Mid-priced restaurants lose staff time to walking between kitchen and tables, and want their guests amused. They need a wheeled waiter robot in human form that carries dishes on a tray to a table, turns to the guests, speaks, notices when the tray is emptied and drives on. Dealers sell and service it, so they must reach battery, drives and electronics without taking the figure apart.

It follows 30 mm magnetic floor tape with 125 kHz table tags, one way round a loop. It works indoors on level tile, dry or wet, among guests. A latching emergency stop must cut drive power, and staff must be able to push the robot away with a flat battery. It carries the trade's loose 450 x 320 x 22 mm steel tray.

The maker is a specialist workshop with machining, sheet metal, welding, plastics forming, printing, coating and assembly. Moulders, foundries, extruders, toolmakers and electronics houses supply it.

| Target | Value |
|---|---|
| Volume | 200 a year |
| Parts cost | 3,000 euros at most |
| Height | 1,500 mm |
| Width, length | 650, 850 mm at most |
| Mass | 60 kg at most |
| Payload | 10 kg |
| Tray rim above floor | 700 to 950 mm |
| Top speed | at least 0.7 m/s |
| Emergency stop, loaded, dry tile | within 0.6 m |
| Running time | 8 h at 24 V, 50 W average |
| Lean on loaded tray's front corner | 200 N, stays standing, no damage |
| Side push 1.1 m up, tray empty | 80 N, doesn't go over |
| Shove at head | 100 N, nothing breaks |
| Floor joints | 2 mm high |
| Shoe or bag on the route | slows at least 0.7 m before it |
| Touch at shoe height in front | stops at 50 N or less |

---

**What the guests do to it**

The 10 kg of dishes is the easy load. The hard one is a guest leaning on the tray's front corner with 200 N. The tray has to stand out in front of the body, so that lean tries to tip the robot forward and twist its shoulders. A side push 1.1 m up sets how wide the castors stand, and a shove at the head sizes the neck.

I budget 44 kg. Adding up chassis, drives, battery, mast, shells, arms and electronics gives nearer 50 kg, so I use 50 kg empty and 60 kg loaded.

**Where the wheels stand**

Two driven wheels sit on an axle through the middle of the base, so the robot turns on the spot. The tray's front edge is 497 mm ahead of the axle and its corner sweeps a radius of about 0.54 m. With the driven wheels 200 mm further back the corner would sweep 0.72 m, too much between tables.

Six swivel castors carry most of the weight. In a forward lean the robot pivots on the front pair, which touch the floor 218 mm ahead of the axle. The lean and the dishes give 200 x 0.266 + 98 x 0.119 = 65 N m. The robot's own weight resists with 490 x 0.213 = 104 N m. The battery lies low and behind the axle to keep that balance.

Four castors would be cheaper. Level with the centre of mass, their support edge would lie only 155 mm out, and 490 x 0.155 / 1.1 = 69 N would carry the robot over on to a sprung wheel. A third pair at the sides moves the edge out to 223 mm and the limit to 99 N.

**Keeping the tyres on the floor**

With six castors down, a rigidly mounted drive wheel would lose its grip at the first dip. Each gear motor therefore hangs on a folded steel arm with a coil spring. The spring is 27 mm shorter than free at about 1.2 N/mm, which gives 33 N. The arm's leverage and the unit's weight bring that to about 81 N at the tyre. The arm pivots behind the axle, 76 mm up and 152 mm back, so braking presses the tyre down with half of its own force.

Accelerating 60 kg at 0.5 m/s² with 3 percent rolling drag takes 48 N, or 1.5 N m a wheel. The bought 60 W brushless motor with its 25:1 gearhead gives 3.8 N m. At 120 rpm a 127 mm wheel runs at 0.80 m/s.

**Stopping without current**

An electromagnetic brake would need battery power, or a hand lever on each motor, before anyone could push the robot. Instead, when the stop button opens the motor relay, a relay for each motor leads its rectified current into a 7.5 ohm resistor. I estimate 42 N a wheel at full speed, falling with speed, so without the help of rolling drag the distance is about 60 x 0.8² / 84 = 0.46 m. A key switch opens the resistor circuits for pushing and the stop loop with them, so the robot can't drive unbraked. It has no holding brake, which level floors allow.

A stop button on the back alone would lie 0.64 m behind the tray's front edge, on the far side of the figure. A second one therefore sits on the chest, 0.35 m from that edge, in the same loop.

**Arms that don't move**

In the corner lean one arm takes about 205 N at 484 mm, plus half of the dishes, tray and carrier: about 120 N m. A powered shoulder would need over thirty times the torque of a drive motor, only to hold still. The arms are therefore fixed, each a bent 25 x 4 mm steel tube inside plastic covers. At its weakest section, the cross-bolt hole, the section modulus is about 775 mm³ and the stress at most 155 MPa. S235 yields at 235 MPa.

The arms twist the shoulder beam, so it is a closed 25 x 25 x 3 mm tube, at 42 MPa in shear. It bolts to a welded mast of four 20 mm square tubes. A single thick post would weld more simply, but four light ones leave an open channel from which cables can branch off. They also fit between the motors' ends with 5 mm to spare.

At the head, 100 N puts 38 N m into the foot of the 20 x 2 mm neck post, or 82 MPa. The bent aluminium yoke inside the head sees about 125 MPa at its bend and 150 MPa across its front screw holes, against a yield that is typically near 190 MPa but guaranteed only to 160 MPa or less.

**Skins for 200 a year**

Injection moulds for skirt halves half a metre tall would swallow the cost aim at this volume, and hand-laid glass fibre takes too much labour. Base, skirt, torso and head are vacuum-formed ABS, trimmed on a router. Forming asks for draft, rounded edges and joints that forgive a varying wall: oversize holes, rubber washers, ribs behind the seams, and a 2 mm shadow gap at the torso's back.

Shoulder caps, ears and forearm covers are small, hollow and needed 400 times a year, so they are moulded. Straight covers are sawn from ABS tube. The hands, with their fingers and inner webs, are printed in nylon.

The frame is laser-cut, folded and sawn mild steel, welded and powder coated. Decks and tray carrier are aluminium sheet.

**Seeing a shoe, feeling a touch**

A laser scanner in the base would look under the tray, which stands 208 mm ahead of the base, and it costs more than small ultrasonic sensors. Five of these hang under the tray. Three look forward and 15 degrees down and slow the robot to 0.1 m/s. Two look steeply down and halt it.

The front base cover is also the bumper. It gives, and a foam cushion inside it presses one of six microswitches before landing on a steel guard. At 0.2 m/s the loaded robot would carry 1.2 J, which takes 24 mm at 50 N; cover and cushion give about half of that. The slow speed is therefore 0.1 m/s, which leaves up to 0.35 J at 70 kg, with dishes and the ballast asked for below. As the force rises on the way, that takes 2 x 0.35 / 50 = 0.014 m, so a thicker cushion must bring the give to about 20 mm. At full speed the robot carries 19 J, far too much.

The tray rests on four load cells, so the controller knows when the dish is gone. Lying loose, an empty tray would lift at an estimated 60 N on its front rim. Two printed nylon catches on the carrier's back lip reach over its rim, with 2 mm of play for the load cells. Staff slip the back rim under them and lower the front.

**Power and cables**

A 24 V, 20 Ah lithium iron phosphate pack gives 480 Wh, or 9.6 h at 50 W. Motor leads stay in the base, and the battery's end at the main fuse and the minus terminal just above it. One loom climbs the mast to screen, buttons and face. The tray's lead has a plug under the left shoulder cap and runs down inside the arm covers.

**Putting it together and opening it again**

Chassis, castors and the sensors in the base come first, then the battery box, the middle deck with its boards, the drive units from the side, and the upper deck. The mast drops through both decks and is screwed from below. Skirt, shoulder frame, torso, arms, tray carrier and head follow. After the service panel, battery and base covers go in last, before the loose tray is laid on and its catches are screwed on, so a dealer takes off two covers to reach pack, boards, drivers, drive units, wheels and castors. Fuses, breaker and relay lie behind the service panel.

**Check against the brief**

- Size is met: 1,500 mm high as asked, about 573 of 650 mm wide over the cover screws, 769 of 850 mm long, tray rim at 821 mm, within 700 to 950.
- Mass is met at about 50 of 60 kg, though over my own budget; the ballast may take up the rest.
- Speed is met at 0.80 m/s against 0.7. Running time is 9.6 h from the whole pack, but the robot takes no new trip on a nearly flat one, so the 8 h are to be tested.
- The 10 kg payload is met; with it the drives need 1.5 of 3.8 N m, and the arm tubes, lean included, see 155 of 235 MPa.
- Corner lean: standing is met, 65 against 104 N m. Tubes are within yield; carrier and bolted joints are to be load tested. "No damage" still rests on that test. The front castor under the lean bears roughly 430 N. With up to 10 kg of ballast, asked for below, it could bear 430 + 98 = 528 N, or 528 / 9.81 = 54 kg. That would overload a 30 kg castor, so all six are a heavy-duty type for 60 kg. It is only 50 mm high, as the head already stands at 1,500 mm.
- Side push isn't shown: 99 N with the castors trailing, 92 N with them turned inward, each less about 6 N for the sprung wheels and the tilt that they allow. The lower, 86 N, is too close to the 80 N asked on an estimated mass, so the wider stance and ballast must add to it before a tilt test.
- Head shove is missed as long as a blocked robot tips below 100 N, as listed below. The neck post holds by calculation; the yoke has under a tenth in hand against its guaranteed yield and needs thicker sheet; welds, bolted joints and the shell's screws are to be tested.
- Stopping distance (0.46 m calculated, 0.53 m with the ballast), obstacle distance, following tape and tags, turning and speaking to guests, emptied-tray sensing and pushing by hand are to be tested, driving and stopping also on wet tile.
- Bumper force is missed: cover and cushion give about 12 mm, and with the ballast 14 mm are needed. The room for a thicker cushion between cover and guard is to be worked out, and the force then tested.
- Floor joints are to be tested, also at 0.1 m/s. A 38 mm castor standing against a 2 mm edge needs half of its load as push, so the robot should cross joints rolling. From a halt against one, tyres pressed down with about 81 N each may slip; larger castors or firmer tyre springs are to be worked out.
- Cost is not costed; every part is still to be priced against the 3,000 euros. Formed shells, fixed arms and ultrasonic sensors serve it, and the volume of 200 suits their tooling.

I accept none of these weak spots:

- The far castors begin to lift at roughly 67 N of side push, which the next changes must raise too.
- A blocked robot tips at about 74 N at the head, at 490 x 0.191 / 1.46 = 64 N once its rear castors have turned forward, and with the dishes on at (104 - 98 x 0.119) / 1.46 = 63 N from behind. Castors further out and low ballast must raise all three limits past 100 N; they are to be worked out within 650 x 850 mm and 60 kg, and the ballast lengthens the stop to about 70 x 0.8² / 84 = 0.53 m.
- The tray's edge leads the bumper and has no contact switch. The carrier needs a soft switched strip, in the stop loop, ahead of that edge and round both front corners, which swing sideways as the robot turns.

Open points, not yet in the model that follows:

- Holding up its release: stance and ballast, bumper cushion, tray strip, thicker yoke, starting against floor joints, parts cost.

design.py (build123d, millimetres) builds the pieces and their assembly, and ends with product, the parts list, where each made piece names the folder of its shop programs. Its other words: bodies: what moves as one, the first standing still; joins: how the copies of a body hold; joints: a tree, each at 0 in the pose drawn; stops: copies that meet at the end of a range; rolls: how it runs on the floor; springs: their two ends; cables: drawn only; order: each copy with the way it comes from, and how far; show: about six seconds of the product at work; along: threaded on before the wire is fixed; carries: the load of its use; yearly: how many are made in a year; spec: the ratings, loads, sizes and flows of such a product; drives: what moves each axis; tools: tool points with their payload. Part 1 of 4:

FILE: design.py
"""Tape-guided restaurant waiter robot: formed ABS shells on a steel frame, two driven wheels and a tray. It faces -y; +x is its left."""

import functools
import math
from bisect import bisect
from itertools import accumulate

from build123d import *


SIDES = (1, -1)  # left, right
CLEAR = {3: 3.4, 4: 4.5, 5: 5.5, 6: 6.6, 8: 9}  # clearance holes, ISO 273
CLINCH = {4: (5.4, 7.9), 5: (6.4, 8.7)}  # self-clinching nuts: hole, body
EDGE_BREAK = 0.3  # milled on the cut edges of the tray carrier and the chassis plate, which are drawn square
FOOT = (Align.CENTER, Align.CENTER, Align.MIN)
HANG = (Align.CENTER, Align.CENTER, Align.MAX)


def pair(x, y):
    return [(x, y), (-x, y)]


def four(x, y, centre=(0, 0)):
    return [(centre[0] + i * x, centre[1] + j * y) for j in (-1, 1) for i in SIDES]


def seen_from_above(frames, places):
    """The x and y of the places in each of the frames."""
    return [tuple((frame * Pos(*p)).position)[:2] for frame in frames for p in places]


# ---- Shells. A row is (z, half width, depth to the front, depth to the back, fullness: 2 is an ellipse)
WALL, RIM_GAIN = 3, 2  # base, skirt and torso: the mean wall as formed; it is up to 2 thicker at a rim and 1.6 thinner at a crown
SEAM = 0.09  # each half ends this far from the middle plane; the halves of base and head are closed up in their oversize holes
SHADOW_GAP = 2  # the torso's back ends this far off, over the seam ribs, so that it always seats on its posts
GLUE = 0.2  # least bond line; methacrylate fills up to 3, in jigs that hold each shell by its outer face
DRAFT = 2.5
OVERRUN = 8  # the lofts run on past the parting
BASE_Z, DECK_Z, HEM_Z, WAIST_Z, COLLAR_Z = 22, 256, 259, 770, 1192
# The base's rim keeps its draft and doesn't tuck under
BASE_ROWS = [(14, 285, 289, 272, 3.3), (70, 282, 286, 269, 3.3), (130, 276, 279, 261, 3.3), (180, 265, 265, 246, 3.2),
             (215, 251, 247, 229, 3.2), (238, 237, 228, 215, 3.2), (252, 224, 211, 203, 3.2), (DECK_Z, 212, 198, 193, 3.2)]
HEM_ROW, WAIST_ROW = (214, 199, 194, 3.2), (127, 100, 98, 2.6)
SKIRT_ROWS = [(236, *HEM_ROW), (285, *HEM_ROW), (385, 210, 194, 190, 3.1), (495, 197, 181, 178, 2.9), (600, 176, 160, 158, 2.8),
              (680, 153, 133, 132, 2.7), (722, 135, 111, 109, 2.6), (750, *WAIST_ROW), (810, *WAIST_ROW)]
TORSO_ROWS = [(750, *WAIST_ROW), (800, *WAIST_ROW), (850, 129, 103, 98, 2.6), (900, 135, 111, 98, 2.7), (950, 145, 122, 98, 2.8),
              (990, 156, 128, 99, 2.9), (1025, 165, 125, 99, 3.0), (1070, 168, 110, 96, 3.2), (1105, 167, 93, 89, 3.2), (1123, 161, 82, 84, 3.0),
              (1140, 144, 72, 76, 2.7), (1154, 120, 64, 68, 2.4), (1171, 81, 57, 60, 2.1), (1182, 63, 55, 55, 2.0), (1192, 56, 54, 54, 2.0),
              (1210, 52, 52, 52, 2.0)]
SKIRT_SECTIONS, TORSO_SECTIONS = 44, 40
COLLAR_V = (100, 26, 6)  # width, depth and tip radius of the neckline
DECK_OPENING, HEM_OPENING, HEM_HOLE, HEM_PEG = (366, 344, 100), (366, 330, 160), 17, (8.4, 15, 15)  # in the base's top and the hem ring
COVER_PAD, COVER_PAD_T, COVER_PADS = (60, 10, 3), 3, four(40, 179)  # foam on the upper deck, under the base cover's top
RIB_T, RIB_W, RIB_Z = 15, 12, {"skirt": (280, 752), "waist": (782, 900), "chest": (910, 1028), "shoulder": (1124, 1172)}  # along the seams
COVER_SCREWS, COVER_SCREW_Z = (20, 60), 35  # from the seam, low in each side of each half
RING_T, WAIST_SPIGOT = 10, 3  # ABS rings; the waist ring stands above the skirt and centres the torso
WAIST_OPENING, WAIST_SCREWS, WAIST_HOLE = (154, 124, 8), four(92, 22), 7
NOTCH_D, NOTCH_X, NOTCH_RISE, NOTCH_DEPTH = 40, 177, 26, 15  # way for the shoulder beam and the tray's lead, under the caps
BLOCK_PAD, BLOCK_PITCH, BLOCK_Z = (64, 40), 36, {"belly": 880, "chest": 1000}  # blocks bonded in the torso's front

# ---- Back: screen pad and service hatch
PAD_SIZE, PAD_Y, PAD_Z = (164, 280, 18), 106, 948
SCREEN_Z, SCREEN_BEZEL, SCREEN_BODY, SCREEN_GLASS = 958, (135, 200, 9), (110, 175, 28), (108, 172, 1)
SCREEN_WINDOW, SCREEN_SCREWS = (112, 177, 6), four(62, 80, (0, SCREEN_Z))
STOP_AT, POWER_AT, STOP_HOLE, POWER_HOLE = (-16, 832), (22, 832), 22.3, 19.2
STOP_DEEP, POWER_DEEP = 47, 37
FRONT_STOP_Z, FRONT_STOP_HALF = 1060, 14  # the second stop button sits where the chest is nearly flat
BACK_SCREWS = [*pair(60, 826), *pair(60, 1072)]
HATCH_Y, HATCH_Z, HATCH_TILT = 167, 440, 6.5
PANEL_SIZE, PANEL_T, HATCH_WINDOW, PANEL_SCREWS, PANEL_INSERT = (180, 220, 16), 3, (146, 186, 16), four(80, 92), 5
HATCH = Plane((0, HATCH_Y, HATCH_Z), x_dir=(-1, 0, 0), z_dir=(0, math.cos(math.radians(HATCH_TILT)), math.sin(math.radians(HATCH_TILT))))
SPEAKER_AT, SPEAKER_W, SPEAKER_PITCH, SPEAKER_DEEP = (0, 35), 78, 63, 34
SOCKET_AT, SOCKET_HOLE, SOCKET_L = (0, -62), 16.2, 11.5  # GX16
RELEASE_AT, RELEASE_NOTCH, RELEASE_DEEP, RELEASE_POLES = (-52, -62), (3.2, 13), 45, (10, 30)  # key switch in a 22.3 hole to IEC 60947-5-1

# ---- Head and neck
HEAD_R, HEAD_Z, HEAD_WALL = 132, 1368, 2.5
CHIN = -122  # the head ends on the neck
NECK_D, NECK_WALL, NECK_Z = 96, 3, 1152
NECK_L, NECK_PAD = HEAD_Z + CHIN - NECK_Z - 0.2, (102, 88)  # a foam ring holds the neck up to the chin
VISOR_T, VISOR_LAP = 2, 4
VISOR_HALF = [(0, 70), (50, 66), (90, 54), (113, 38), (120, 16), (112, -12), (88, -39), (48, -57), (0, -62)]  # x, and z from the head's middle
EAR_D, EAR_X, EAR_EDGE, EAR_SWEEP = 80, 146, 12, 4  # the ears stand a few degrees behind the seam and screw on
FACE_SCREWS, EAR_STUDS = [[s * (90 + way * EAR_SWEEP) for s in SIDES] for way in (-1, 1)]  # bearings from the front, under the ears
YOKE_Y, YOKE_T, YOKE_X, YOKE_TAB, YOKE_FOOT = -28, 4, 125.5, (20, 46), (64, 54)  # tab and foot: width, length
YOKE_BEND = 1.5 * YOKE_T  # inside radius for 5052-H32
HEAD_SCREWS, YOKE_HOLE, DAMPER = four(20, 12), 20, (4.8, 10, 4)
FACE_BOARD, FACE_Y, FACE_Z, FACE_PITCH = (172, 86, 14), -83, -7, (154, 70)
FACE_POSTS = four(FACE_PITCH[0] / 2, FACE_PITCH[1] / 2)
EYE_X, EYE_Z, DOT_PITCH = 38, -1, 7  # the hearts' middles

# ---- Arms and tray
ARM_X, SHOULDER_Z, ELBOW_Z = 202, 1068, 781
MOULD_WALL, MOULD_DRAFT = 2.5, 1
CAP_IN, CAP_OUT, CAP_H, CAP_DEPTH, CAP_EDGE = 169, 257, 104, 90, 12
SLEEVE_D, SLEEVE_WALL, SLEEVE_TOP, SPACER_Z = 65, 2.5, 1033, (850, 1015)
FOREARM_L, FOREARM_DROP, ELBOW_D, WRIST_D = 255, 7, 80, 46  # the forearm falls 7 degrees
MITRE, ELBOW_T, WRIST_SOCKET = (90 - FOREARM_DROP) / 2, 3, 12
WRIST_FLOOR, WRIST_FILLET = 1.5, MOULD_WALL / 2  # the socket's floor is thin, so that the skin doesn't sink over it, and rounded on both sides
ARM_D, ARM_WALL, ARM_BEND, ARM_L = 25, 4, 50, 319  # steel tube
LEAD_X, LEAD_WAY, LEAD_EXIT = 24, 16, 200  # the tray's lead runs beside the tube, by ways that pass its plug, and leaves under the forearm
COUPLING = (18, 26, 8)  # it parts under the left cap
FLANGE_X, FLANGE_D, FLANGE_T, FLANGE_PCD = 170, 66, 8, 50
BLOCK_W, BLOCK_L, BLOCK_BORE, CROSS_Z, CROSS_HOLE = 50, 44, 25.2, -4, 6.1
CAP_SCREWS = [(-10, 5), (14, 5)]  # from the shoulder's middle, in the cap's front and back
CAP_THREAD, CAP_POST = 8, 13
DOWEL_D, DOWEL_Z, DOWEL_TIGHT, DOWEL_SLIP = 5, 20, 4.98, 5.05  # reamed in the flange and in the block
FLANGE_SCREWS = four(*[FLANGE_PCD / 2 * math.sqrt(0.5)] * 2)
WRIST_Y, WRIST_Z = -FOREARM_L * math.cos(math.radians(FOREARM_DROP)), ELBOW_Z - FOREARM_L * math.sin(math.radians(FOREARM_DROP))
# The hand lies palm up; rows from the wrist are (reach, half width, below, above, fullness)
PALM_ROWS = [(-5, 18.5, 18.5, 18.5, 2.0), (18, 22, 22, 17, 2.1), (45, 34, 28, 16, 2.4), (64, 40, 29.5, 15, 2.6), (86, 39, 19, 12, 2.8), (100, 36, 9.5, 9.5, 2.8)]
HAND_RISE, KNUCKLE_D, FINGER_D, FINGERS = 5, 23, 17, [(-29, 56), (-10, 70), (10, 76), (29, 68)]  # place across the palm, length
THUMB, FINGER_CURL = [(14, -36, 0), (54, -62, 0), (66, -94, 0)], 7
HAND = Location((0, WRIST_Y, WRIST_Z), (-HAND_RISE, 0, 0))
PALM_BLOCK, PALM_Y, PALM_PITCH, PALM_SADDLE, HAND_WEB = (15, 60), -287, 42, 2, 45  # between the arm tube and the carrier
HAND_SCREWS = [PALM_Y + s * PALM_PITCH / 2 for s in SIDES]
TRAY_W, TRAY_L, TRAY_H, TRAY_T, TRAY_Y, TRAY_Z = 450, 320, 22, 0.8, -337, 799
TRAY_RIM, TRAY_TAPER, TRAY_CORNER, TRAY_FILLET = 9, 18, 24, 7
TRAY_LIP, TRAY_ROLL = 5, 2.4  # the rim is turned down, not rolled shut
CARRIER_T, LIP_H, LIP_CORNER = 4, 24, 5
LIP_BEND = 1.5 * CARRIER_T  # inside radius for 5052-H32
# The tray stands on four scale cells in the very corners of its floor: empty, it bears 90 N on a side rim and 60 N on the front one, before its catches hold it
CELL_W, CELL_H, CELL_WINDOW, CELLS = 34, 8, (26, 26, 4), four(196, 131, (0, TRAY_Y))
CELL_SEAT, CELL_WAY, CELL_WAYS = (42, 42, 6), 14, four(142, 81, (0, TRAY_Y))  # the carrier's corners, and holes for the cells' leads
CARRIER_Z = TRAY_Z - CELL_H - CARRIER_T
CARRIER_W, CARRIER_L, SIDE_LIP, END_LIP, LIP_RELIEF = 430, 300, 196, 326, 4  # between the lips; the lips' lengths
CARRIER_WINDOW, CARRIER_WINDOWS = (80, 70, 14), pair(80, -55)
CATCH_X, CATCH_Z, CATCH_W, CATCH_T, CATCH_PLAY = 120, 17, 20, 16, 2  # on the carrier's back lip; the tray's back rim goes in under them first
# Five sonars with free 60 degree cones hang under the tray, and take any echo 25 nearer than the floor's for an obstacle; a round of the bus takes 90 ms.
# Three at the front edge look 15 degrees down, the outer two past the tray's corners. They see a person 1 m before the tray, and a bag of 100 or a shoe
# of 60 at 0.8 m before the base or more; the robot then slows to 0.1 m/s. Two look steeply down, and halt it for what lies within 0.3 m
SONAR_SIZE, SONAR_HORN, SONAR_PITCH, SONAR_SEAT, SONAR_SLOT = (42, 16, 13), 12, 52, (64, 17), 5  # the lead slips into a slot in the seat
AHEAD_TILT, AHEAD_Y, CORNER_AT, CORNER_TOE = 15, -448, (175, -459), 20
HANGER_DEPTH, HANGER_SCREWS = 20, pair(14, 13)
HANGERS = [*[Location((s * CORNER_AT[0], CORNER_AT[1], CARRIER_Z), s * CORNER_TOE) for s in SIDES], Pos(0, AHEAD_Y, CARRIER_Z)]
DOWNWARD_X, DOWNWARD_TILT = 90, 45
BRACKET_Y, BRACKET_T, BRACKET_DEPTH, BRACKET_SCREWS = -310, 2, 26, pair(48, -16)
BRACKET = Pos(0, BRACKET_Y, CARRIER_Z)
PAN_SIZE, PAN_T, PAN_CORNER, PAN_POST = (102, 66, 28), 0.8, 3, 25  # under the tray board

# ---- Chassis and decks
# For level indoor floors, with joints and waves up to 2 high
CASTOR_D, CASTOR_W, CASTOR_H, CASTOR_TRAIL, CASTOR_PLATE, CASTOR_PITCH = 38, 17, 50, 14, (56, 44, 2), (44, 32)
# Front, rear and side pairs: place, and the plate's turn. All stay down up to 69 N from the side at the shoulder
CASTOR_PAIRS = [(125, -232, 0), (186, 200, -10), (237, -102, 90)]
CASTORS = [p for x, y, _ in CASTOR_PAIRS for p in pair(x, y)]
CASTOR_SEATS = [Location((s * x, y, CASTOR_H), s * turn) for x, y, turn in CASTOR_PAIRS for s in SIDES]
CASTOR_SCREWS = seen_from_above(CASTOR_SEATS, four(CASTOR_PITCH[0] / 2, CASTOR_PITCH[1] / 2))
CHASSIS_ROW, CHASSIS_T = (275, 278, 261, 3.3), 5  # the rear corners follow the base cover
CHASSIS_W, CHASSIS_FRONT, CHASSIS_BACK, BOW_R = 524, -262, 250, 158
BOW = (CHASSIS_W / 2 - BOW_R, CHASSIS_FRONT + BOW_R)  # centre of the left front corner
LUG_X, LUG_L, LUG_H, LUG_CORNER = 277, 160, 29, 5  # bent down at each side for the base cover
CHASSIS_TOP = CASTOR_H + CHASSIS_T
# The front base cover is the bumper: held at its ends only, it gives to 10 to 30 N, and the foam cushion in it opens a switch. Before the lever bottoms,
# the cushion lands on a steel guard that shields switches and tape sensor; it gives 6 to 9 more, about 12 in all.
# A knock at the 0.1 m/s that the sonars leave takes 14 at 50 N with the ballast, so the cushion must still become thicker
GUARD_T, GUARD_H, GUARD_SWEEP, GUARD_CORNER, GUARD_NOTCH = 2, 20, 60, 4, (18, 10, 2)
CUSHION_H, CUSHION_GAP = CHASSIS_T + GUARD_H, 5  # the cover's thicker rim takes about 1 of the gap
BUMPER_COUNT, BUMPER_PITCH, BUMPER_TRAVEL = 6, 92, 2.5  # the cover gives only near the place that is pushed; the levers have 2.9
BUMPER_AT = [(k - (BUMPER_COUNT - 1) / 2) * BUMPER_PITCH for k in range(BUMPER_COUNT)]  # along the guard, from its middle
SWITCH_SIZE, SWITCH_HOLES, SWITCH_TAB = (27.8, 15.9, 10.3), [(-11.1, 5.15), (11.1, -5.15)], (8, 0.5, 4.8)  # V3
COMMON_X, OPENER_Y, CLOSER_Y, PLUNGER = -9, 4.5, -1.5, (6.3, 10.85)
LEVER_HINGE, LEVER_L, LEVER_TILT, LEVER_SWING, ROLLER_D, ROLLER_RISE = (-11.5, 8.2), 25, 6.89, 6.8, 4.8, 3.6
PILLAR_L, PILLAR_AF, PILLAR_STUD, PILLARS = 95, 13, 14, four(150, 128)  # M8
DECK_T, MIDDLE_SIZE, UPPER_SIZE = 3, (400, 340, 70), (404, 372, 130)
MIDDLE_Z = CHASSIS_TOP + PILLAR_L
MIDDLE_TOP = MIDDLE_Z + DECK_T
UPPER_Z = MIDDLE_TOP + PILLAR_L
UPPER_TOP = UPPER_Z + DECK_T
UPPER_WINDOWS = {(100, 76, 16): pair(62, -118), (60, 140, 16): pair(145, 0)}
GROMMET_HOLE, WIDE_HOLE = 25, 50
MIDDLE_GROMMETS, UPPER_GROMMETS = [*pair(90, 0), (-100, -125)], pair(17, 152)
RAIL_Y, RAIL_L, RAIL_SCREWS = 100, 200, pair(50, 100)  # 35 mm rail to EN 60715
MODULE_X, MODULE_SIZE = {"diode": -90, "charge fuse": -72, "fuse": -27, "breaker": -9, "relay": 9, "minus": 27}, (17.6, 80, 44)

# ---- Drive units
WHEEL_D, WHEEL_W, WHEEL_X, HUB_D, HUB_DISH = 127, 32, 190, 103, 91
MOTOR_WELL, WHEEL_WELL = (57, 183, 100), (158, 238, 140)  # in the chassis plate: from x, to x, length; a wheel has room to come off its shaft
AXLE_Z = WHEEL_D / 2
MOTOR_X, MOTOR_W, MOTOR_OFFSET, GEARHEAD_L, MOTOR_L, MOTOR_PCD, MOTOR_BOSS = 160, 80, 15, 44, 100, 94, 34  # 80 mm frame
MOTOR_SCREWS = four(*[MOTOR_PCD / 2 * math.sqrt(0.5)] * 2, (0, MOTOR_OFFSET))
SHAFT_D, SHAFT_SEAT, SHAFT_L, HUB_L, HUB_BOSS = 12, 8, 36, 29, 28  # lengths from the gearhead's face
KEY_W, KEY_L, KEY_AT, SHAFT_KEYWAY, HUB_KEYWAY = 4, 20, 22, 2.5, 1.8  # DIN 6885
# The arms lead: they turn behind the axle, so that braking presses each tyre down, by half of its force
SWING_T, SWING_HALF, HEEL_R, HEEL_H, NOSE_H = 4, 43, 16, 44, 16
SWING_RANGE = (-3, 4)  # the tyre can drop 8 below the castors and rise 10
PIVOT_X, PIVOT_Y, PIVOT_Z, PIVOT_D, PIVOT_L, PIN_D = 168, 152, 76, 20, 58, 10
BUSH_D, BUSH_L, BUSH_FLANGE = 12, 10, (18, 1)
SUPPORT_IN, SUPPORT_W, SUPPORT_H, SUPPORT_R, SUPPORT_HOLES = 60.6, 28, 35, 8, pair(15, -5)
SUPPORT_DOWEL_HOLES, SUPPORT_SLIP = pair(20, 6), 5.1  # two dowels set the wheel straight within 0.15 degree; the spring's fork would rub at 0.4
SPRING_X, SPRING_Y, SEAT_Z, SEAT_W, SEAT_L, FORK_W, FORK_PLAY = 139, -70, 96, 36, 41, 13, 2
# 1.2 N/mm: 33 N, which is 81 N at the tyre with the unit's weight, and 102 N in a full stop; two thirds of the robot's weight stay on the castors
SPRING_D, SPRING_WIRE, SPRING_COILS, SPRING_FREE = 24, 1.8, 8, 81
GUIDE_D, GUIDE_FOOT_D, GUIDE_FOOT, GUIDE_THREAD, STOP_T = 10, 18, 21, 14, 4
BUFFER_D, BUFFER_H = 18, 38

# ---- Battery and electrics
BATTERY_SIZE, BATTERY_Y, BOX_T, BOX_SIDE_H, BOX_FRONT_H = (240, 125, 78), 160, 1.5, 44, 93
PACK_SOCKET, PACK_HOLE = (0, 36), 24  # XT60, in the pack's top
FOAM_T, FOAM_SQUEEZED, FOAM_SIZE, STRIP_SIZE, STRIP_Z = 5, 3.5, (220, 115, 8), (100, 28, 3), 27
BOX_IN = (BATTERY_SIZE[0] + 2 * FOAM_SQUEEZED, BATTERY_SIZE[1] + 2 * FOAM_SQUEEZED)
BOX_H = BOX_T + BATTERY_SIZE[2] + 2 * FOAM_SQUEEZED
LID_FOOT, LID_TAB, LID_TABS, LID_SLOT = 20, (20, 8), (-70, 70), (22, 2.5)
BOX_SCREWS, LID_SCREWS = four(60, 40), pair(90, BOX_IN[1] / 2 + 12)
FOAM_HOLES = {14: BOX_SCREWS, PACK_HOLE: [PACK_SOCKET]}
GUIDE_BAR, GUIDE_BAR_Y, GUIDE_BAR_Z, GUIDE_BAR_SCREWS = (180, 17, 55), -200, 25, pair(70, 72)
ANGLE_W, ANGLE_T, ANGLE_L, ANGLE_SCREWS = 30, 3, 170, pair(45, GUIDE_BAR_Y + 18)
READER_SIZE, READER_Y, READER_PITCH, READER_HOLE = (80, 70, 22), -120, 96, 12
DRIVER_SIZE, DRIVER_PITCH, DRIVERS = (110, 60, 32), 100, pair(125, 62)  # their plugs are in front
DRIVER_LEDGE, DRIVER_PLUG, POLE_PITCH = (14, 12), (26, 12, 12), 5.08  # the power plug has five ways: U, V, W, plus, minus
DRIVER_PORTS = {"hall": -26, "phases": 0, "plus": 2 * POLE_PITCH, "minus": 3 * POLE_PITCH, "control": 31}  # the Hall and control sockets have five ways each
BOARD_T, STANDOFF = 1.6, 8
MAIN_BOARD, MAIN_AT = (140, 80), (0, -125)
CONVERTER_BOARD, CONVERTER_AT = (100, 70), (-60, 130)
VOICE_BOARD, VOICE_AT = (80, 54), (60, 125)
BRAKE_BOARD, BRAKES_AT = (66, 54), pair(92, -46)
RESISTOR_SIZE, RESISTOR_LUG, RESISTOR_TAG, RESISTORS = (16, 50, 16), (8, 10, 2.5), 10, pair(168, -40)  # the middle deck is their heat sink
RESISTOR_HOLES = [(s * 10.7, s * 19.85) for s in SIDES]
TRAY_BOARD, TRAY_BOARD_AT = (92, 56), (0, -236)
BOARD_MARGIN, TIE_RISE = 5, 6  # a tied cable lies this far off its mount's seat
# Plugs, on each board from its middle
MAIN_PLUGS = {"screen": (-38, 33), "face": (-20, 33), "tray": (1, 33), "stop": (19, 33), "relay": (32, 33), "voice": (63, 16),
              "left driver": (63, -4), "supply": (63, -22), "guide bar": (-63, -20), "tag reader": (-63, -2), "right driver": (-63, 17),
              "bumper": (14, 24), "charger": (27, 7), "right brake": (43, 19), "left brake": (43, 27)}
CONVERTER_PLUGS = {"battery": (-42, 0), "main": (43, 0), "button": (-24, 28)}
VOICE_PLUGS = {"main": (33, 0), "speaker": (-33, 0)}
BRAKE_PLUGS = {"coil": (-13, -21), "phases": (11, -21), "resistor": (2, 14), "release": (15, 14)}
TRAY_PLUGS = {"main": (0, 21), **{f"sonar {k}": at for k, at in enumerate([*pair(7, -20), (0, -12), *pair(21, -20)])}, **{f"cell {k}": at for k, at in enumerate(four(39, 7))}}
FACE_PLUG = (52, -24)


def board_holes(size, at=(0, 0)):
    return four(size[0] / 2 - BOARD_MARGIN, size[1] / 2 - BOARD_MARGIN, at)


LEVER = Location((*LEVER_HINGE, SWITCH_SIZE[2] / 2), LEVER_TILT)


def on_bow(run):
    """The plane in the chassis plate's front edge, so far along it from the middle; its x runs on along the edge, and its y points outward."""
    s, turn = math.copysign(1, run), max(abs(run) - BOW[0], 0) / BOW_R
    point = (s * (min(abs(run), BOW[0]) + BOW_R * math.sin(turn)), BOW[1] - BOW_R * math.cos(turn), 0)
    return Location(Plane(point, x_dir=(s * math.cos(turn), math.sin(turn), 0), z_dir=(0, 0, -s)))


def switch_place(run):
    """A bumper switch lies on the chassis plate behind the guard; only its roller stands out, through a notch."""
    edge = Pos(0, 0, CHASSIS_TOP + SWITCH_SIZE[2] / 2) * on_bow(run)
    roller = (LEVER * Pos(LEVER_L, ROLLER_RISE)).position
    return edge * Pos(-roller.X, BUMPER_TRAVEL - roller.Y - ROLLER_D / 2, -roller.Z)


SWITCHES = [switch_place(run) for run in BUMPER_AT]


# ---- Mast and shoulder beam
UPRIGHT_W, UPRIGHT_WALL, UPRIGHT_AT, UPRIGHT_R = 20, 1.5, 45, 2.5
UPRIGHTS, MAST_HALF = four(UPRIGHT_AT, UPRIGHT_AT), UPRIGHT_AT + UPRIGHT_W / 2
PLUG_W, PLUG_T = 16.6, 8
CLEAT_BUSH_D, CLEAT_BUSH_HOLE = 10, 10.1
CLEAT_L, CLEAT_BOLT_Z, CLEAT_SCREWS = 120, 18, four(MAST_HALF + 19, 28)
WAIST_PLATE, BAR_T, BAR_H = (212, 132, 24), 3, 24
WAIST_PLATE_Z = WAIST_Z + WAIST_SPIGOT - RING_T - BAR_T
BEAM_W, BEAM_WALL, BEAM_R, LOOM_HOLE = 25, 3, 4.5, 16
TOP_PLATE, TOP_T, SADDLE_T, SADDLE_H, SADDLE_SCREWS = (146, 116, 6), 6, 6, 32, four(62, 28)
TOP_WINDOWS = {(50, 24, 8): [(0, s * 34) for s in SIDES]}
SADDLE_Z = SHOULDER_Z - BEAM_W / 2 - SADDLE_T
MAST_TOP = SADDLE_Z - TOP_T
BACK_POST, BACK_LUG = PAD_Y - WALL - MAST_HALF - BAR_T, (38, 73)  # a lug reaches from x to x; the buttons have the room between the two
POST_D, POST_WALL, NECK_DISC_T, NECK_PLATE_T = 20, 2, 3, 5
NECK_PLATE_TOP = HEAD_Z + CHIN - 1

# Tapped holes by thread, and plain holes by diameter
SUPPORT_SCREWS, SUPPORT_DOWELS = (seen_from_above([Pos(*p) for p in pair(PIVOT_X, PIVOT_Y)], places) for places in (SUPPORT_HOLES, SUPPORT_DOWEL_HOLES))
SWITCH_SCREWS, RESISTOR_SCREWS = seen_from_above(SWITCHES, SWITCH_HOLES), seen_from_above([Pos(*p) for p in RESISTORS], RESISTOR_HOLES)
READER_SCREWS, DRIVER_SCREWS = pair(READER_PITCH / 2, READER_Y), [(x + s * DRIVER_PITCH / 2, y) for x, y in DRIVERS for s in SIDES]
BOARD_SCREWS = [*board_holes(MAIN_BOARD, MAIN_AT), *board_holes(CONVERTER_BOARD, CONVERTER_AT), *board_holes(VOICE_BOARD, VOICE_AT),
                *[p for at in BRAKES_AT for p in board_holes(BRAKE_BOARD, at)]]
PAN_SCREWS = board_holes(TRAY_BOARD, TRAY_BOARD_AT)
LUG_SCREWS = [(s, side * y) for side in (-1, 1) for s in SIDES for y in COVER_SCREWS]  # left or right, y
CHASSIS_TAPS = {3: SWITCH_SCREWS, 4: [*READER_SCREWS, *[(x, y + BATTERY_Y) for x, y in (*BOX_SCREWS, *LID_SCREWS)]],
                5: [*CASTOR_SCREWS, *ANGLE_SCREWS, *SUPPORT_SCREWS]}
CHASSIS_HOLES = {CLEAR[8]: [*UPRIGHTS, *PILLARS], CLEAR[6]: pair(SPRING_X, SPRING_Y), DOWEL_TIGHT: SUPPORT_DOWELS, READER_HOLE: [(0, READER_Y)]}
MIDDLE_TAPS = {3: [*BOARD_SCREWS, *RESISTOR_SCREWS]}
MIDDLE_HOLES = {CLEAR[8]: PILLARS, CLEAR[6]: pair(SPRING_X, SPRING_Y), CLINCH[4][0]: DRIVER_SCREWS, GROMMET_HOLE: MIDDLE_GROMMETS}
UPPER_CLINCH = {CLINCH[5][0]: CLEAT_SCREWS, CLINCH[4][0]: RAIL_SCREWS}
UPPER_HOLES = {CLEAR[8]: PILLARS, GROMMET_HOLE: UPPER_GROMMETS, WIDE_HOLE: [(0, 0)], **UPPER_CLINCH}

# ================================================================ Lofts and sketches

def even(rows, count):
    """Rows at even steps, on curves that pass through the given ones and never overshoot them."""
    steps = [math.hypot(b[0] - a[0], max(abs(v - u) for u, v in zip(a[1:4], b[1:4]))) for a, b in zip(rows, rows[1:])]
    rates = [[(v - u) / h for u, v in zip(a, b)] for a, b, h in zip(rows, rows[1:], steps)]
    slopes = [rates[0], *([2 * p * q / (p + q) if p * q > 0 else 0 for p, q in zip(a, b)] for a, b in zip(rates, rates[1:])), rates[-1]]
    out = []
    for i in range(count):
        s, k = i * sum(steps) / (count - 1), 0
        while k < len(steps) - 1 and s > steps[k]:
            s, k = s - steps[k], k + 1
        t, h = s / steps[k], steps[k]
        out.append([(1 + 2 * t) * (1 - t) ** 2 * a + t * (1 - t) ** 2 * h * p + t * t * (3 - 2 * t) * b + t * t * (t - 1) * h * q
                    for a, b, p, q in zip(rows[k], rows[k + 1], slopes[k], slopes[k + 1])])
    return out


def outline(row, side, count=24):
    """Evenly spaced points of a level outline: the front (-1) or back (1) half with its draft and overrun, or all round (0)."""
    z, half, front, back, n = row
    bulge = lambda v: math.copysign(abs(round(v, 12)) ** (2 / n), v)
    if side:
        depth, lean = (back if side > 0 else front), math.tan(math.radians(DRAFT))
        arch = [(bulge(math.cos(k * math.pi / 400)), bulge(math.sin(k * math.pi / 400))) for k in range(401)]
        foot = Vector(side * (half + lean * OVERRUN), -side * OVERRUN, z)
        fine = [foot, *(Vector(side * u * (half - lean * depth * v), side * depth * v, z) for u, v in arch), Vector(-foot.X, foot.Y, z)]
    else:
        ring = [(bulge(-math.sin(k * math.pi / 400)), bulge(math.cos(k * math.pi / 400))) for k in range(801)]
        fine = [Vector(half * u, (back if v > 0 else front) * v, z) for u, v in ring]
    run = [0, *accumulate((b - a).length for a, b in zip(fine, fine[1:]))]
    spots = [(min(bisect(run, s := run[-1] * k / count), len(run) - 1) - 1, s) for k in range(count + bool(side))]
    return [fine[i] + (fine[i + 1] - fine[i]) * ((s - run[i]) / (run[i + 1] - run[i])) for i, s in spots]


def rib(points, ups, side, wall, level=None):
    """A closed wire through the points, moved inward by wall, square to the skin; ups is the way the skin rises at each."""
    last = len(points) - 1
    along = [points[min(k + 1, last)] - points[max(k - 1, 0)] if side else points[(k + 1) % len(points)] - points[k - 1] for k in range(last + 1)]
    moved = [p - way.cross(up).normalized() * wall for p, way, up in zip(points, along, ups)]
    moved = [Vector(q.X, p.Y if side and k in (0, last) else q.Y, q.Z if level is None else level) for k, (p, q) in enumerate(zip(points, moved))]
    if side:
        return Wire([Edge.make_spline(moved, parameters=list(range(last + 1))), Edge.make_line(moved[-1], moved[0])])
    return Wire([Edge.make_spline(moved, periodic=True, parameters=list(range(last + 2)))])


def body(rows, side=0, wall=0.0, count=32, around=24):
    """A smooth upright solid through rows, or with wall the room inside it. A body that goes all round is closed at the top."""
    net = [outline(row, side, around) for row in even(rows, count)]
    levels = {0: rows[0][0], count - 1: rows[-1][0] - (0 if side else wall)}
    return Solid.make_loft([rib(points, [b - a for a, b in zip(net[max(i - 1, 0)], net[min(i + 1, count - 1)])], side, wall, levels.get(i))
                            for i, points in enumerate(net)])


def trim_box(z0, z1, side=0, seam=SEAM):
    """What stays of a shell: between two heights, and on one side of the seam."""
    return Solid.make_box(800, 400 if side else 800, z1 - z0, Plane((-400, {1: seam, -1: -400 - seam, 0: -400}[side], z0)))


def facing_back(y):
    """A sketch plane across the robot at depth y, with x and z as its axes; it extrudes toward the front."""
    return Plane.XZ.offset(-y)


def rounded_pad(plane, size, depth, taper, edge):
    """A drafted block whose top, of size (width, height, corner radius), lies on the plane, with a rounded edge."""
    with BuildPart() as pad:
        for level in (0, -depth):
            grow = -level * math.tan(math.radians(taper))
            with BuildSketch(plane.offset(level)):
                RectangleRounded(size[0] + 2 * grow, size[1] + 2 * grow, size[2] + grow)
        loft(ruled=True)
        fillet(pad.faces().sort_by(Axis(plane.origin, plane.z_dir))[-1].edges(), edge)
    return pad.part


def grown(size, by):
    return (size[0] + 2 * by, size[1] + 2 * by, size[2] + by)


def holes(*tables):
    """Cuts round holes, {diameter: places}, out of the open sketch."""
    for table in tables:
        for d, places in table.items():
            with Locations(*places):
                Circle(d / 2, mode=Mode.SUBTRACT)


def windows(table):
    """Cuts rounded windows, {(width, length, corner radius): places}, out of the open sketch."""
    for size, places in table.items():
        with Locations(*places):
            RectangleRounded(*size, mode=Mode.SUBTRACT)


def bent_leg(t, height, r):
    """Section of a square bend of inner radius r and its leg: it leaves the sheet's underside at the origin along x and rises to height."""
    with BuildSketch() as leg:
        with BuildLine():
            RadiusArc((0, 0), (r + t, r + t), -(r + t))
            Polyline((r + t, r + t), (r + t, height), (r, height), (r, r + t))
            RadiusArc((r, r + t), (0, t), r)
            Line((0, t), (0, 0))
        make_face()
    return leg.sketch


def add_leg(root, outward, up, t, height, length, r=None):
    """Bends a leg of that length on to the open part; root is the middle of the line where the flat ends, on the bend's outer side."""
    plane = Plane(root, x_dir=outward, z_dir=Vector(outward).cross(Vector(up)))
    extrude(plane * bent_leg(t, height, r or t), amount=length / 2, both=True)


def round_tube(d, wall, length):
    with BuildPart() as tube:
        with BuildSketch():
            Circle(d / 2)
            Circle(d / 2 - wall, mode=Mode.SUBTRACT)
        extrude(amount=length)
    return tube.part


def capsule(a, b, d):
    """A rod with ball ends from a to b."""
    a, b = Vector(a), Vector(b)
    length, r = (b - a).length, d / 2
    with BuildPart() as rod:
        with BuildSketch(Plane.XZ):
            with Locations((0, length / 2)):
                SlotCenterToCenter(length, d, rotation=90)
            with Locations((0, -r)):
                Rectangle(r, length + d, align=(Align.MIN, Align.MIN), mode=Mode.INTERSECT)
        revolve(axis=Axis.Z)
    return Plane(a, z_dir=b - a) * rod.part


def radial(bearing, radius=0):
    """A plane on the head's equator at that radius, facing outward; the bearing counts from the front toward the left."""
    way = Vector(math.sin(math.radians(bearing)), -math.cos(math.radians(bearing)), 0)
    return Plane(way * radius, z_dir=way)


# ================================================================ Shells

@functools.cache
def base_body(wall=0):
    return body(BASE_ROWS, 0, wall, 22, 40)


@functools.cache
def skirt_body(side, wall=0):
    with BuildPart() as skirt:
        add(body(SKIRT_ROWS, side, wall, SKIRT_SECTIONS))
        if side > 0:  # recess for the service panel
            floor = Plane(HATCH.origin - HATCH.z_dir * wall, x_dir=HATCH.x_dir, z_dir=-HATCH.z_dir)
            add(rounded_pad(floor, grown(PANEL_SIZE, 4 + 0.75 * wall), 40, 16, 3 + wall), mode=Mode.SUBTRACT)
            fillet([edge for face in skirt.faces() for wire in face.inner_wires() for edge in wire.edges()], WALL + 4 - wall)
    return skirt.part


@functools.cache
def torso_body(side, wall=0):
    with BuildPart() as torso:
        add(body(TORSO_ROWS, side, wall, TORSO_SECTIONS))
        if side > 0:  # flat pad for the screen and the buttons
            face = Plane((0, PAD_Y - wall, PAD_Z), x_dir=(-1, 0, 0), z_dir=(0, 1, 0))
            add(rounded_pad(face, grown(PAD_SIZE, -0.75 * wall), 44 - wall, 16, 8 - wall))
            fillet([edge for face in torso.faces() for wire in face.inner_wires() for edge in wire.edges()], 2 + wall)
    return torso.part


def base_flank(y):
    """How far out the base's skin lies at the height of its screws."""
    _, half, front, back, n = min(even(BASE_ROWS, 200), key=lambda row: abs(row[0] - COVER_SCREW_Z))
    return half * (1 - abs(y / (back if y > 0 else front)) ** n) ** (1 / n)


def base_half(side):
    """The halves part at the sides and slide out under the skirt, which opens the base to its battery, boards and drives."""
    with BuildPart() as cover:
        add(base_body())
        add(trim_box(BASE_Z, HEM_Z, side), mode=Mode.INTERSECT)
        add(base_body(WALL), mode=Mode.SUBTRACT)
        with BuildSketch(Plane.XY.offset(DECK_Z)):
            RectangleRounded(*DECK_OPENING)
        extrude(amount=2 * WALL, both=True, mode=Mode.SUBTRACT)
        with BuildSketch(Plane.YZ):
            with Locations(*[(side * y, COVER_SCREW_Z) for y in COVER_SCREWS]):
                Circle(CLEAR[5] / 2)
        extrude(amount=CHASSIS_W, both=True, mode=Mode.SUBTRACT)
    return cover.part


def make_base_cover_front():
    return base_half(-1)


def make_base_cover_back():
    return base_half(1)


def skirt_half(side):
    with BuildPart() as half:
        add(skirt_body(side))
        add(trim_box(HEM_Z, WAIST_Z, side), mode=Mode.INTERSECT)
        add(skirt_body(side, WALL), mode=Mode.SUBTRACT)
    return half.part


def make_skirt_front():
    return skirt_half(-1)


def hatch_window():
    """The service opening as the router sees it, along y."""
    return HATCH_WINDOW[0], HATCH_WINDOW[1] * math.cos(math.radians(HATCH_TILT)), HATCH_WINDOW[2]


def make_skirt_back():
    with BuildPart() as back:
        add(skirt_half(1))
        with BuildSketch(facing_back(HATCH_Y)):
            with Locations((0, HATCH_Z)):
                RectangleRounded(*hatch_window())
        extrude(amount=30, both=True, mode=Mode.SUBTRACT)
        with BuildSketch(HATCH):
            with Locations(*PANEL_SCREWS):
                Circle(CLEAR[4] / 2)
        extrude(amount=-WALL - 1, mode=Mode.SUBTRACT)
    return back.part


def ring_outline(row):
    """The room inside both halves of the skirt where its wall is upright, less the bond line, and eased toward the thicker rims."""
    with BuildSketch() as room:
        for side in SIDES:
            points = outline((0, row[0] - RIM_GAIN, *row[1:]), side)
            face = Face(rib(points, [Vector(0, 0, 1)] * len(points), side, WALL + GLUE, 0))
            add(face.split(Plane((0, 0, 0), z_dir=(0, side, 0))))
    return room.sketch


def seam_rib(rows, count, low, high):
    """Lies behind a seam between two heights and laps both halves, so that they stay flush."""
    whole = Edge.make_spline([Vector(row[1], row[0]) for row in even(rows, count)])
    seam = whole.split(Plane.XZ.offset(-high)).split(Plane.XZ.offset(-low), Keep.BOTTOM)
    skin = WALL + GLUE + RIB_T / 2 * math.tan(math.radians(DRAFT))
    outer, inner = ([seam @ (k / 48) + Vector(0, 0, 1).cross(seam % (k / 48)) * by for k in range(0, 49, step)] for by, step in ((skin, 1), (skin + RIB_W, 4)))
    with BuildPart() as strip:
        with BuildSketch():
            with BuildLine():
                Spline(*outer)
                Line(outer[-1], inner[-1])
                Spline(*inner[::-1])
                Line(inner[0], outer[0])
            make_face()
        extrude(amount=RIB_T, dir=(0, 0, 1))
    return strip.part


def make_skirt_rib():
    return seam_rib(SKIRT_ROWS, SKIRT_SECTIONS, *RIB_Z["skirt"])


def make_waist_rib():
    return seam_rib(TORSO_ROWS, TORSO_SECTIONS, *RIB_Z["waist"])


def make_chest_rib():
    return seam_rib(TORSO_ROWS, TORSO_SECTIONS, *RIB_Z["chest"])


def make_shoulder_rib():
    return seam_rib(TORSO_ROWS, TORSO_SECTIONS, *RIB_Z["shoulder"])


def make_hem_ring():
    with BuildPart() as ring:
        with BuildSketch():
            add(ring_outline(HEM_ROW))
            RectangleRounded(*HEM_OPENING, mode=Mode.SUBTRACT)
            holes({HEM_HOLE: PILLARS})  # pegs on the upper deck locate the hem and leave its height free
        extrude(amount=RING_T)
    return ring.part


def make_waist_ring():
    with BuildPart() as ring:
        with BuildSketch():
            add(ring_outline(WAIST_ROW))
            RectangleRounded(*WAIST_OPENING, mode=Mode.SUBTRACT)
            holes({WAIST_HOLE: WAIST_SCREWS})
        extrude(amount=RING_T)
    return ring.part


def make_hatch_frame():  # bonded behind the service opening; it carries the inserts
    with BuildPart() as frame:
        with BuildSketch():
            RectangleRounded(*PANEL_SIZE)
            RectangleRounded(*HATCH_WINDOW, mode=Mode.SUBTRACT)
            holes({PANEL_INSERT: PANEL_SCREWS})
        extrude(amount=RING_T)
    return frame.part


def make_service_panel():
    with BuildPart() as panel:
        with BuildSketch():
            RectangleRounded(*PANEL_SIZE)
            holes({CLEAR[5]: PANEL_SCREWS, SOCKET_HOLE: [SOCKET_AT], CLEAR[3]: four(SPEAKER_PITCH / 2, SPEAKER_PITCH / 2, SPEAKER_AT), 4: [SPEAKER_AT]})
            with Locations(RELEASE_AT):
                Circle(STOP_HOLE / 2, mode=Mode.SUBTRACT)
                Rectangle(*RELEASE_NOTCH, align=(Align.CENTER, Align.MIN), mode=Mode.SUBTRACT)
            with Locations(SPEAKER_AT):  # sound holes
                for ring in (1, 2, 3):
                    with PolarLocations(10 * ring, 6 * ring):
                        Circle(2, mode=Mode.SUBTRACT)
        extrude(amount=PANEL_T)
    return panel.part


def torso_half(side):
    with BuildPart() as half:
        add(torso_body(side))
        add(trim_box(WAIST_Z + 0.5, COLLAR_Z, side, SHADOW_GAP if side > 0 else SEAM), mode=Mode.INTERSECT)
        add(torso_body(side, WALL), mode=Mode.SUBTRACT)
        with BuildSketch(facing_back(0)):
            with Locations(*pair(NOTCH_X, SHOULDER_Z + NOTCH_RISE / 2)):
                SlotCenterToCenter(NOTCH_RISE, NOTCH_D, rotation=90)
        extrude(amount=NOTCH_DEPTH, both=True, mode=Mode.SUBTRACT)
    return half.part


def neckline():
    """The V of the collar, seen from the front."""
    width, depth, tip = COLLAR_V
    with BuildSketch() as vee:
        Polygon((0, COLLAR_Z - depth), (1.5 * width, COLLAR_Z + 2 * depth), (-1.5 * width, COLLAR_Z + 2 * depth), align=None)
        fillet(vee.vertices().sort_by(Axis.Y)[0], tip)
    return vee.sketch


def chest_seat(z, half):
    """The plane of a button on the torso's front, with y up; it lies just clear of the skin from half below z to half above it."""
    rows = [min(even(TORSO_ROWS, 200), key=lambda row: abs(row[0] - h)) for h in (z - half, z + half)]
    low, high = (Vector(0, -row[2], row[0]) for row in rows)
    way = Vector(1, 0, 0).cross(high - low).normalized()
    return Plane((low + high) * 0.5 + way * 0.2, x_dir=(1, 0, 0), z_dir=way)


FRONT_STOP = chest_seat(FRONT_STOP_Z, FRONT_STOP_HALF)


def make_torso_front():
    with BuildPart() as front:
        add(torso_half(-1))
        extrude(facing_back(1) * neckline(), amount=100, dir=(0, -1, 0), mode=Mode.SUBTRACT)
        with Locations(FRONT_STOP):
            Cylinder(STOP_HOLE / 2, 4 * WALL, mode=Mode.SUBTRACT)
    return front.part


def make_torso_back():
    with BuildPart() as back:
        add(torso_half(1))
        with BuildSketch(facing_back(PAD_Y)):
            with Locations((0, SCREEN_Z)):
                RectangleRounded(*SCREEN_WINDOW)
            for d, places in {STOP_HOLE: [STOP_AT], POWER_HOLE: [POWER_AT], CLEAR[5]: BACK_SCREWS, CLEAR[3]: SCREEN_SCREWS}.items():
                with Locations(*places):
                    Circle(d / 2)
        extrude(amount=WALL + 1, both=True, mode=Mode.SUBTRACT)
    return back.part


def shell_block(z):
    """A saddle that is bonded in the torso's front, with two bosses that reach back to the mast."""
    root = -MAST_HALF - BAR_T
    skin = min(even(TORSO_ROWS, 200), key=lambda row: abs(row[0] - z))[2]
    with BuildPart() as block:
        with BuildSketch(facing_back(root)):
            with Locations((0, z)):
                Rectangle(BLOCK_PITCH, 4)
                with GridLocations(BLOCK_PITCH, 0, 2, 1):
                    Circle(5)
                    Rectangle(3, BLOCK_PAD[1] - 12)
        extrude(amount=100)
        with BuildSketch(facing_back(-round(skin) + 12)):
            with Locations((0, z)):
                RectangleRounded(*BLOCK_PAD, 6)
        extrude(amount=40)
        add(torso_body(-1, WALL + GLUE / 2), mode=Mode.INTERSECT)
        with BuildSketch(facing_back(root)):
            with Locations(*pair(BLOCK_PITCH / 2, z)):
                Circle(1.45)
        extrude(amount=13, mode=Mode.SUBTRACT)
    return block.part


def make_belly_block():
    return shell_block(BLOCK_Z["belly"])


def make_chest_block():
    return shell_block(BLOCK_Z["chest"])


# ================================================================ Head and neck

def visor_outline(inset=0):
    """The visor seen from the front, or the smaller window under it."""
    width, top, bottom = max(x for x, _ in VISOR_HALF), VISOR_HALF[0][1], VISOR_HALF[-1][1]
    middle = (top + bottom) / 2
    half = [(x * (1 - inset / width), middle + (z - middle) * (1 - inset / (top - middle))) for x, z in VISOR_HALF]
    return Face(Wire([Edge.make_spline([Vector(p) for p in half + [(-x, z) for x, z in half[-2:0:-1]]], periodic=True)]))


def ball(radius, side):
    """A sphere whose seam lies away from that side."""
    return Solid.make_sphere(radius).rotate(Axis.Z, -90 * side)


def head_half(side):
    with BuildPart() as half:
        add(ball(HEAD_R, side))
        add(ball(HEAD_R - HEAD_WALL, side), mode=Mode.SUBTRACT)
        add(trim_box(CHIN, HEAD_R + 1, side), mode=Mode.INTERSECT)
    return half.part


def make_head_front():
    with BuildPart() as front:
        add(head_half(-1))
        extrude(facing_back(0) * visor_outline(VISOR_LAP), amount=HEAD_R + 1, dir=(0, -1, 0), mode=Mode.SUBTRACT)
        with Locations(*[radial(bearing, HEAD_R) for bearing in FACE_SCREWS]):
            Cylinder(CLEAR[4] / 2, 4 * HEAD_WALL, mode=Mode.SUBTRACT)
    return front.part


def make_head_back():
    with BuildPart() as back:
        add(head_half(1))
        with Locations(*[radial(bearing, HEAD_R) for bearing in EAR_STUDS]):
            Cylinder(CLEAR[4] / 2, 4 * HEAD_WALL, mode=Mode.SUBTRACT)
    return back.part


def make_visor():
    with BuildPart() as visor:
        add(ball(HEAD_R + GLUE + VISOR_T, -1))
        add(ball(HEAD_R + GLUE, -1), mode=Mode.SUBTRACT)
        extrude(facing_back(0) * visor_outline(), amount=HEAD_R + 5, dir=(0, -1, 0), mode=Mode.INTERSECT)
    return visor.part


YOKE = Plane((0, YOKE_Y, 0), x_dir=(-1, 0, 0), z_dir=(0, 1, 0))  # in the head


def yoke_legs():
    """Root, outward way, width and length of the foot and of the tabs at the ears."""
    return [((0, NECK_PLATE_TOP - HEAD_Z + YOKE_T + YOKE_BEND), (0, -1), *YOKE_FOOT), *[((s * (YOKE_X - YOKE_T - YOKE_BEND), 0), (s, 0), *YOKE_TAB) for s in SIDES]]


def yoke_taps():
    """Where the shells' screws and the ears' studs enter the tabs, and their way in."""
    ways = [radial(bearing).z_dir for bearing in (*FACE_SCREWS, *EAR_STUDS)]
    return [(YOKE.to_local_coords(way * YOKE_X / abs(way.X)), Vector(way.X, 0, -way.Y)) for way in ways]


def yoke_plan():
    (_, foot), (tab, _) = (leg[0] for leg in yoke_legs()[:2])
    with BuildSketch() as plan:
        with Locations((0, FACE_Z)):
            RectangleRounded(*FACE_BOARD[:2], 8)
        Rectangle(2 * tab, YOKE_TAB[0])
        Rectangle(YOKE_FOOT[0], -foot, align=(Align.CENTER, Align.MAX))
        fillet([v for v in plan.vertices() if abs(abs(v.Y) - YOKE_TAB[0] / 2) < 0.1 and abs(v.X) < tab - 1
                or abs(abs(v.X) - YOKE_FOOT[0] / 2) < 0.1 and v.Y > foot + 1], 12)
        with Locations((0, FACE_Z)):
            holes({3: FACE_POSTS})
    return plan.sketch


def make_head_yoke():
    """Stands on the neck plate and carries the face board."""
    with BuildPart() as yoke:
        extrude(yoke_plan(), amount=YOKE_T, dir=(0, 0, 1))
        for root, outward, width, length in yoke_legs():
            add_leg((*root, 0), (*outward, 0), (0, 0, 1), YOKE_T, length, width, YOKE_BEND)
        with BuildSketch(Plane.XZ.offset(HEAD_Z - NECK_PLATE_TOP)):
            with Locations((0, -YOKE_Y)):
                Circle(YOKE_HOLE / 2)
                with Locations(*HEAD_SCREWS):
                    Circle(CLEAR[5] / 2)
        extrude(amount=-YOKE_T, mode=Mode.SUBTRACT)
        with Locations(*[Plane(point, z_dir=way) for point, way in yoke_taps()]):
            Cylinder(2, 4 * YOKE_T, mode=Mode.SUBTRACT)
    return yoke.part

def ear_body(wall=0):
    with BuildPart() as ear:
        with BuildSketch(Plane.XY.offset(EAR_X - 25)):
            Circle(EAR_D / 2 - wall)
        extrude(amount=25 - wall, taper=2 * MOULD_DRAFT)
        fillet(ear.edges().sort_by(Axis.Z)[-1], EAR_EDGE - wall)
    return ear.part


def make_ear():
    """A hollow cap along z from the head's middle; its rim bears on the head, and a stud is bonded in its boss."""
    with BuildPart() as ear:
        add(ear_body())
        add(ear_body(MOULD_WALL), mode=Mode.SUBTRACT)
        with BuildSketch(Plane.XY.offset(EAR_X - 1)):
            Circle(4)
        extrude(amount=HEAD_R + 2 - EAR_X, taper=MOULD_DRAFT)
        fillet(ear.edges().filter_by(GeomType.CIRCLE).filter_by_position(Axis.Z, EAR_X - MOULD_WALL - 0.1, EAR_X - 2).sort_by(SortBy.RADIUS)[0], 1)
        with BuildSketch(Plane.XY.offset(EAR_X - MOULD_WALL)):
            Circle(2.02)
        extrude(amount=-20, taper=-0.6 * MOULD_DRAFT, mode=Mode.SUBTRACT)
        add(Solid.make_sphere(HEAD_R + 0.1), mode=Mode.SUBTRACT)
    return ear.part


def make_neck():
    return round_tube(NECK_D, NECK_WALL, NECK_L)


def make_neck_pad():
    return round_tube(NECK_PAD[0], (NECK_PAD[0] - NECK_PAD[1]) / 2, FOAM_T)


# ================================================================ Arms and tray

def cap_body(wall=0):
    """The left shoulder cap, or the room in it; it opens toward the torso with draft, and its origin is on the arm's axis."""
    mouth, lean = CAP_IN - ARM_X, math.radians(MOULD_DRAFT)
    r, centre = CAP_H / 2 - wall, CAP_OUT - ARM_X - CAP_H / 2
    crown = (centre + r * math.sin(lean), r * math.cos(lean))
    rim = crown[1] + (crown[0] - mouth) * math.tan(lean)
    with BuildPart() as cap:
        with BuildSketch(Plane.XZ):
            with BuildLine():
                Polyline(crown, (mouth, rim), (mouth, -rim), (crown[0], -crown[1]))
                ThreePointArc((crown[0], -crown[1]), (centre + r, 0), crown)
            make_face()
        extrude(amount=CAP_DEPTH / 2 - wall, both=True)
        draft(cap.faces().filter_by(Axis.Y), Plane.YZ.offset(mouth), MOULD_DRAFT)
        fillet([e for e in cap.edges() if abs(e.center().Y) > CAP_DEPTH / 4 and e.center().X > mouth + 1], CAP_EDGE - wall)
    return cap.part


def cap_slot():
    """The way for the upper arm, which widens toward the cap's mouth."""
    with BuildSketch() as slot:
        with BuildLine():
            bow = CenterArc((0, 0), SLEEVE_D / 2 + 0.5, 3 * MOULD_DRAFT - 90, 180 - 6 * MOULD_DRAFT)
            Polyline(bow @ 1, bow @ 1 + (bow % 1) * CAP_H, bow @ 0 - (bow % 0) * CAP_H, bow @ 0)
        make_face()
    return slot.sketch


def moulded_cap():
    with BuildPart() as cap:
        add(cap_body())
        add(cap_body(MOULD_WALL), mode=Mode.SUBTRACT)
        extrude(cap_slot(), amount=CAP_H, dir=(0, 0, -1), mode=Mode.SUBTRACT)
    return cap.part


def cap_face(x):
    """How far the cap's front and back stand from its middle at x."""
    return CAP_DEPTH / 2 - (x + ARM_X - CAP_IN) * math.tan(math.radians(MOULD_DRAFT))


def make_shoulder_cap():
    """Drilled in both walls, so that it fits either shoulder."""
    with BuildPart() as cap:
        add(moulded_cap())
        with Locations(*[(x, 0, z) for x, z in CAP_SCREWS]):
            Cylinder(CLEAR[4] / 2, CAP_DEPTH, rotation=(90, 0, 0), mode=Mode.SUBTRACT)
    return cap.part


def make_upper_arm_cover():
    """A tube with a mitre at the elbow, which is its origin."""
    with BuildPart() as cover:
        with BuildSketch(Plane.XY.offset(SLEEVE_TOP - ELBOW_Z)):
            Circle(SLEEVE_D / 2)
            Circle(SLEEVE_D / 2 - SLEEVE_WALL, mode=Mode.SUBTRACT)
        extrude(amount=-(SLEEVE_TOP - ELBOW_Z + SLEEVE_D))
        split(bisect_by=Plane.XY.rotated((-MITRE, 0, 0)))
    return cover.part


def make_cover_spacer():  # centres the upper arm cover on the arm tube
    with BuildPart() as spacer:
        with BuildSketch():
            Circle(SLEEVE_D / 2 - SLEEVE_WALL - 0.1)
            Circle(ARM_D / 2 + 0.2, mode=Mode.SUBTRACT)
            with Locations((LEAD_X + 4, 0)):
                RectangleRounded(LEAD_WAY, LEAD_WAY, 2, mode=Mode.SUBTRACT)
        extrude(amount=RING_T)
    return spacer.part


ELBOW_FACE = Plane.XY.rotated((MITRE, 0, 0))  # the mitre, in the forearm's frame
FOREARM_RIM = ELBOW_FACE.offset(ELBOW_T + 0.1)


def forearm_cone(wall=0):
    """A cone along z from the elbow plate to the wrist, or the room in it; y is up."""
    radius = lambda z: (ELBOW_D + (WRIST_D - ELBOW_D) * z / FOREARM_L) / 2 - wall
    end = FOREARM_L - (WRIST_SOCKET + WRIST_FLOOR if wall else 0)
    with BuildPart() as cone:
        with Locations((0, 0, -60)):
            Cone(radius(-60), radius(end), end + 60, align=FOOT)
        if wall:
            fillet(cone.edges().sort_by(Axis.Z)[-1], WRIST_FILLET)
        split(bisect_by=FOREARM_RIM)
    return cone.part


def moulded_forearm():
    with BuildPart() as cover:
        add(forearm_cone())
        add(forearm_cone(MOULD_WALL), mode=Mode.SUBTRACT)
        with BuildSketch(Plane.XY.offset(FOREARM_L)):  # socket for the hand; its floor centres the cover on the arm tube
            Circle(WRIST_D / 2 - MOULD_WALL + 0.3)
        extrude(amount=-WRIST_SOCKET, taper=MOULD_DRAFT, mode=Mode.SUBTRACT)
        fillet(cover.faces().filter_by(Plane.XY).sort_by(Axis.Z)[-2].edges(), WRIST_FILLET)
        Cylinder(ARM_D / 2 + 0.3, 2 * FOREARM_L, mode=Mode.SUBTRACT)
    return cover.part


def make_forearm_cover():
    with BuildPart() as cover:
        add(moulded_forearm())
        with Locations(Plane((0, 0, LEAD_EXIT), z_dir=(0, -1, 0))):  # the lead's way out on the left, a drain on the right
            Cylinder(LEAD_WAY / 2, ELBOW_D, align=FOOT, mode=Mode.SUBTRACT)
    return cover.part


def make_elbow_plate():
    """Closes the forearm cover at the mitre; the upper arm cover is cemented on it."""
    with BuildPart() as plate:
        with BuildSketch():
            add(FOREARM_RIM.to_local_coords(forearm_cone().faces().sort_by(Axis.Z)[0]))
            with Locations((0, 4)):  # way for the tube's bend and the lead
                SlotOverall(60, 2 * LEAD_X + 6, rotation=90, mode=Mode.SUBTRACT)
        extrude(amount=ELBOW_T, dir=(0, 0, 1))
    return plate.part


@functools.cache
def hand_body(wall=0):
    """The left hand or the room in it, palm up, from the wrist toward -y, with the thumb outward."""
    knuckles = -PALM_ROWS[-1][0]
    with BuildPart() as hand:
        add(Plane.XZ * body(PALM_ROWS, 0, wall, 12, 20))
        add(capsule((FINGERS[0][0], knuckles, 0), (FINGERS[-1][0], knuckles, 0), KNUCKLE_D - 2 * wall))
        for x, length in FINGERS:
            add(capsule((x, knuckles - 1, 0), (1.15 * x, knuckles - length, FINGER_CURL), FINGER_D - 2 * wall))
        add(capsule(THUMB[0], THUMB[1], FINGER_D + 5 - 2 * wall))
        add(capsule(THUMB[1], THUMB[2], FINGER_D + 2 - 2 * wall))
    return hand.part


ARM_AXIS = Location((0, WRIST_Y, WRIST_Z), (90 + FOREARM_DROP, 0, 0))  # z runs on along the arm tube from the wrist
PALM = Pos(0, PALM_Y, CARRIER_Z)


def make_left_hand():
    """A hollow cover that bears no load: a web centres it on the arm tube, and the palm block keeps it on by standing through its window."""
    tube = HAND.inverse() * ARM_AXIS
    with BuildPart() as room:
        add(hand_body(MOULD_WALL))
        with Locations(tube * Pos(0, 0, HAND_WEB)):
            Box(100, 100, 3, mode=Mode.SUBTRACT)
            Cylinder(ARM_D / 2 + 0.3, 2 * (ARM_L - FOREARM_L - HAND_WEB + 1))
        with Locations(HAND.inverse() * PALM):
            Box(PALM_BLOCK[0] + 0.6, PALM_BLOCK[1] + 0.6, CARRIER_Z - WRIST_Z, align=HANG)
    with BuildPart() as hand:
        add(hand_body())
        add(room.part, mode=Mode.SUBTRACT)
    return hand.part


def make_right_hand():
    with BuildPart() as hand:
        add(make_left_hand().mirror(Plane.YZ))
    return hand.part
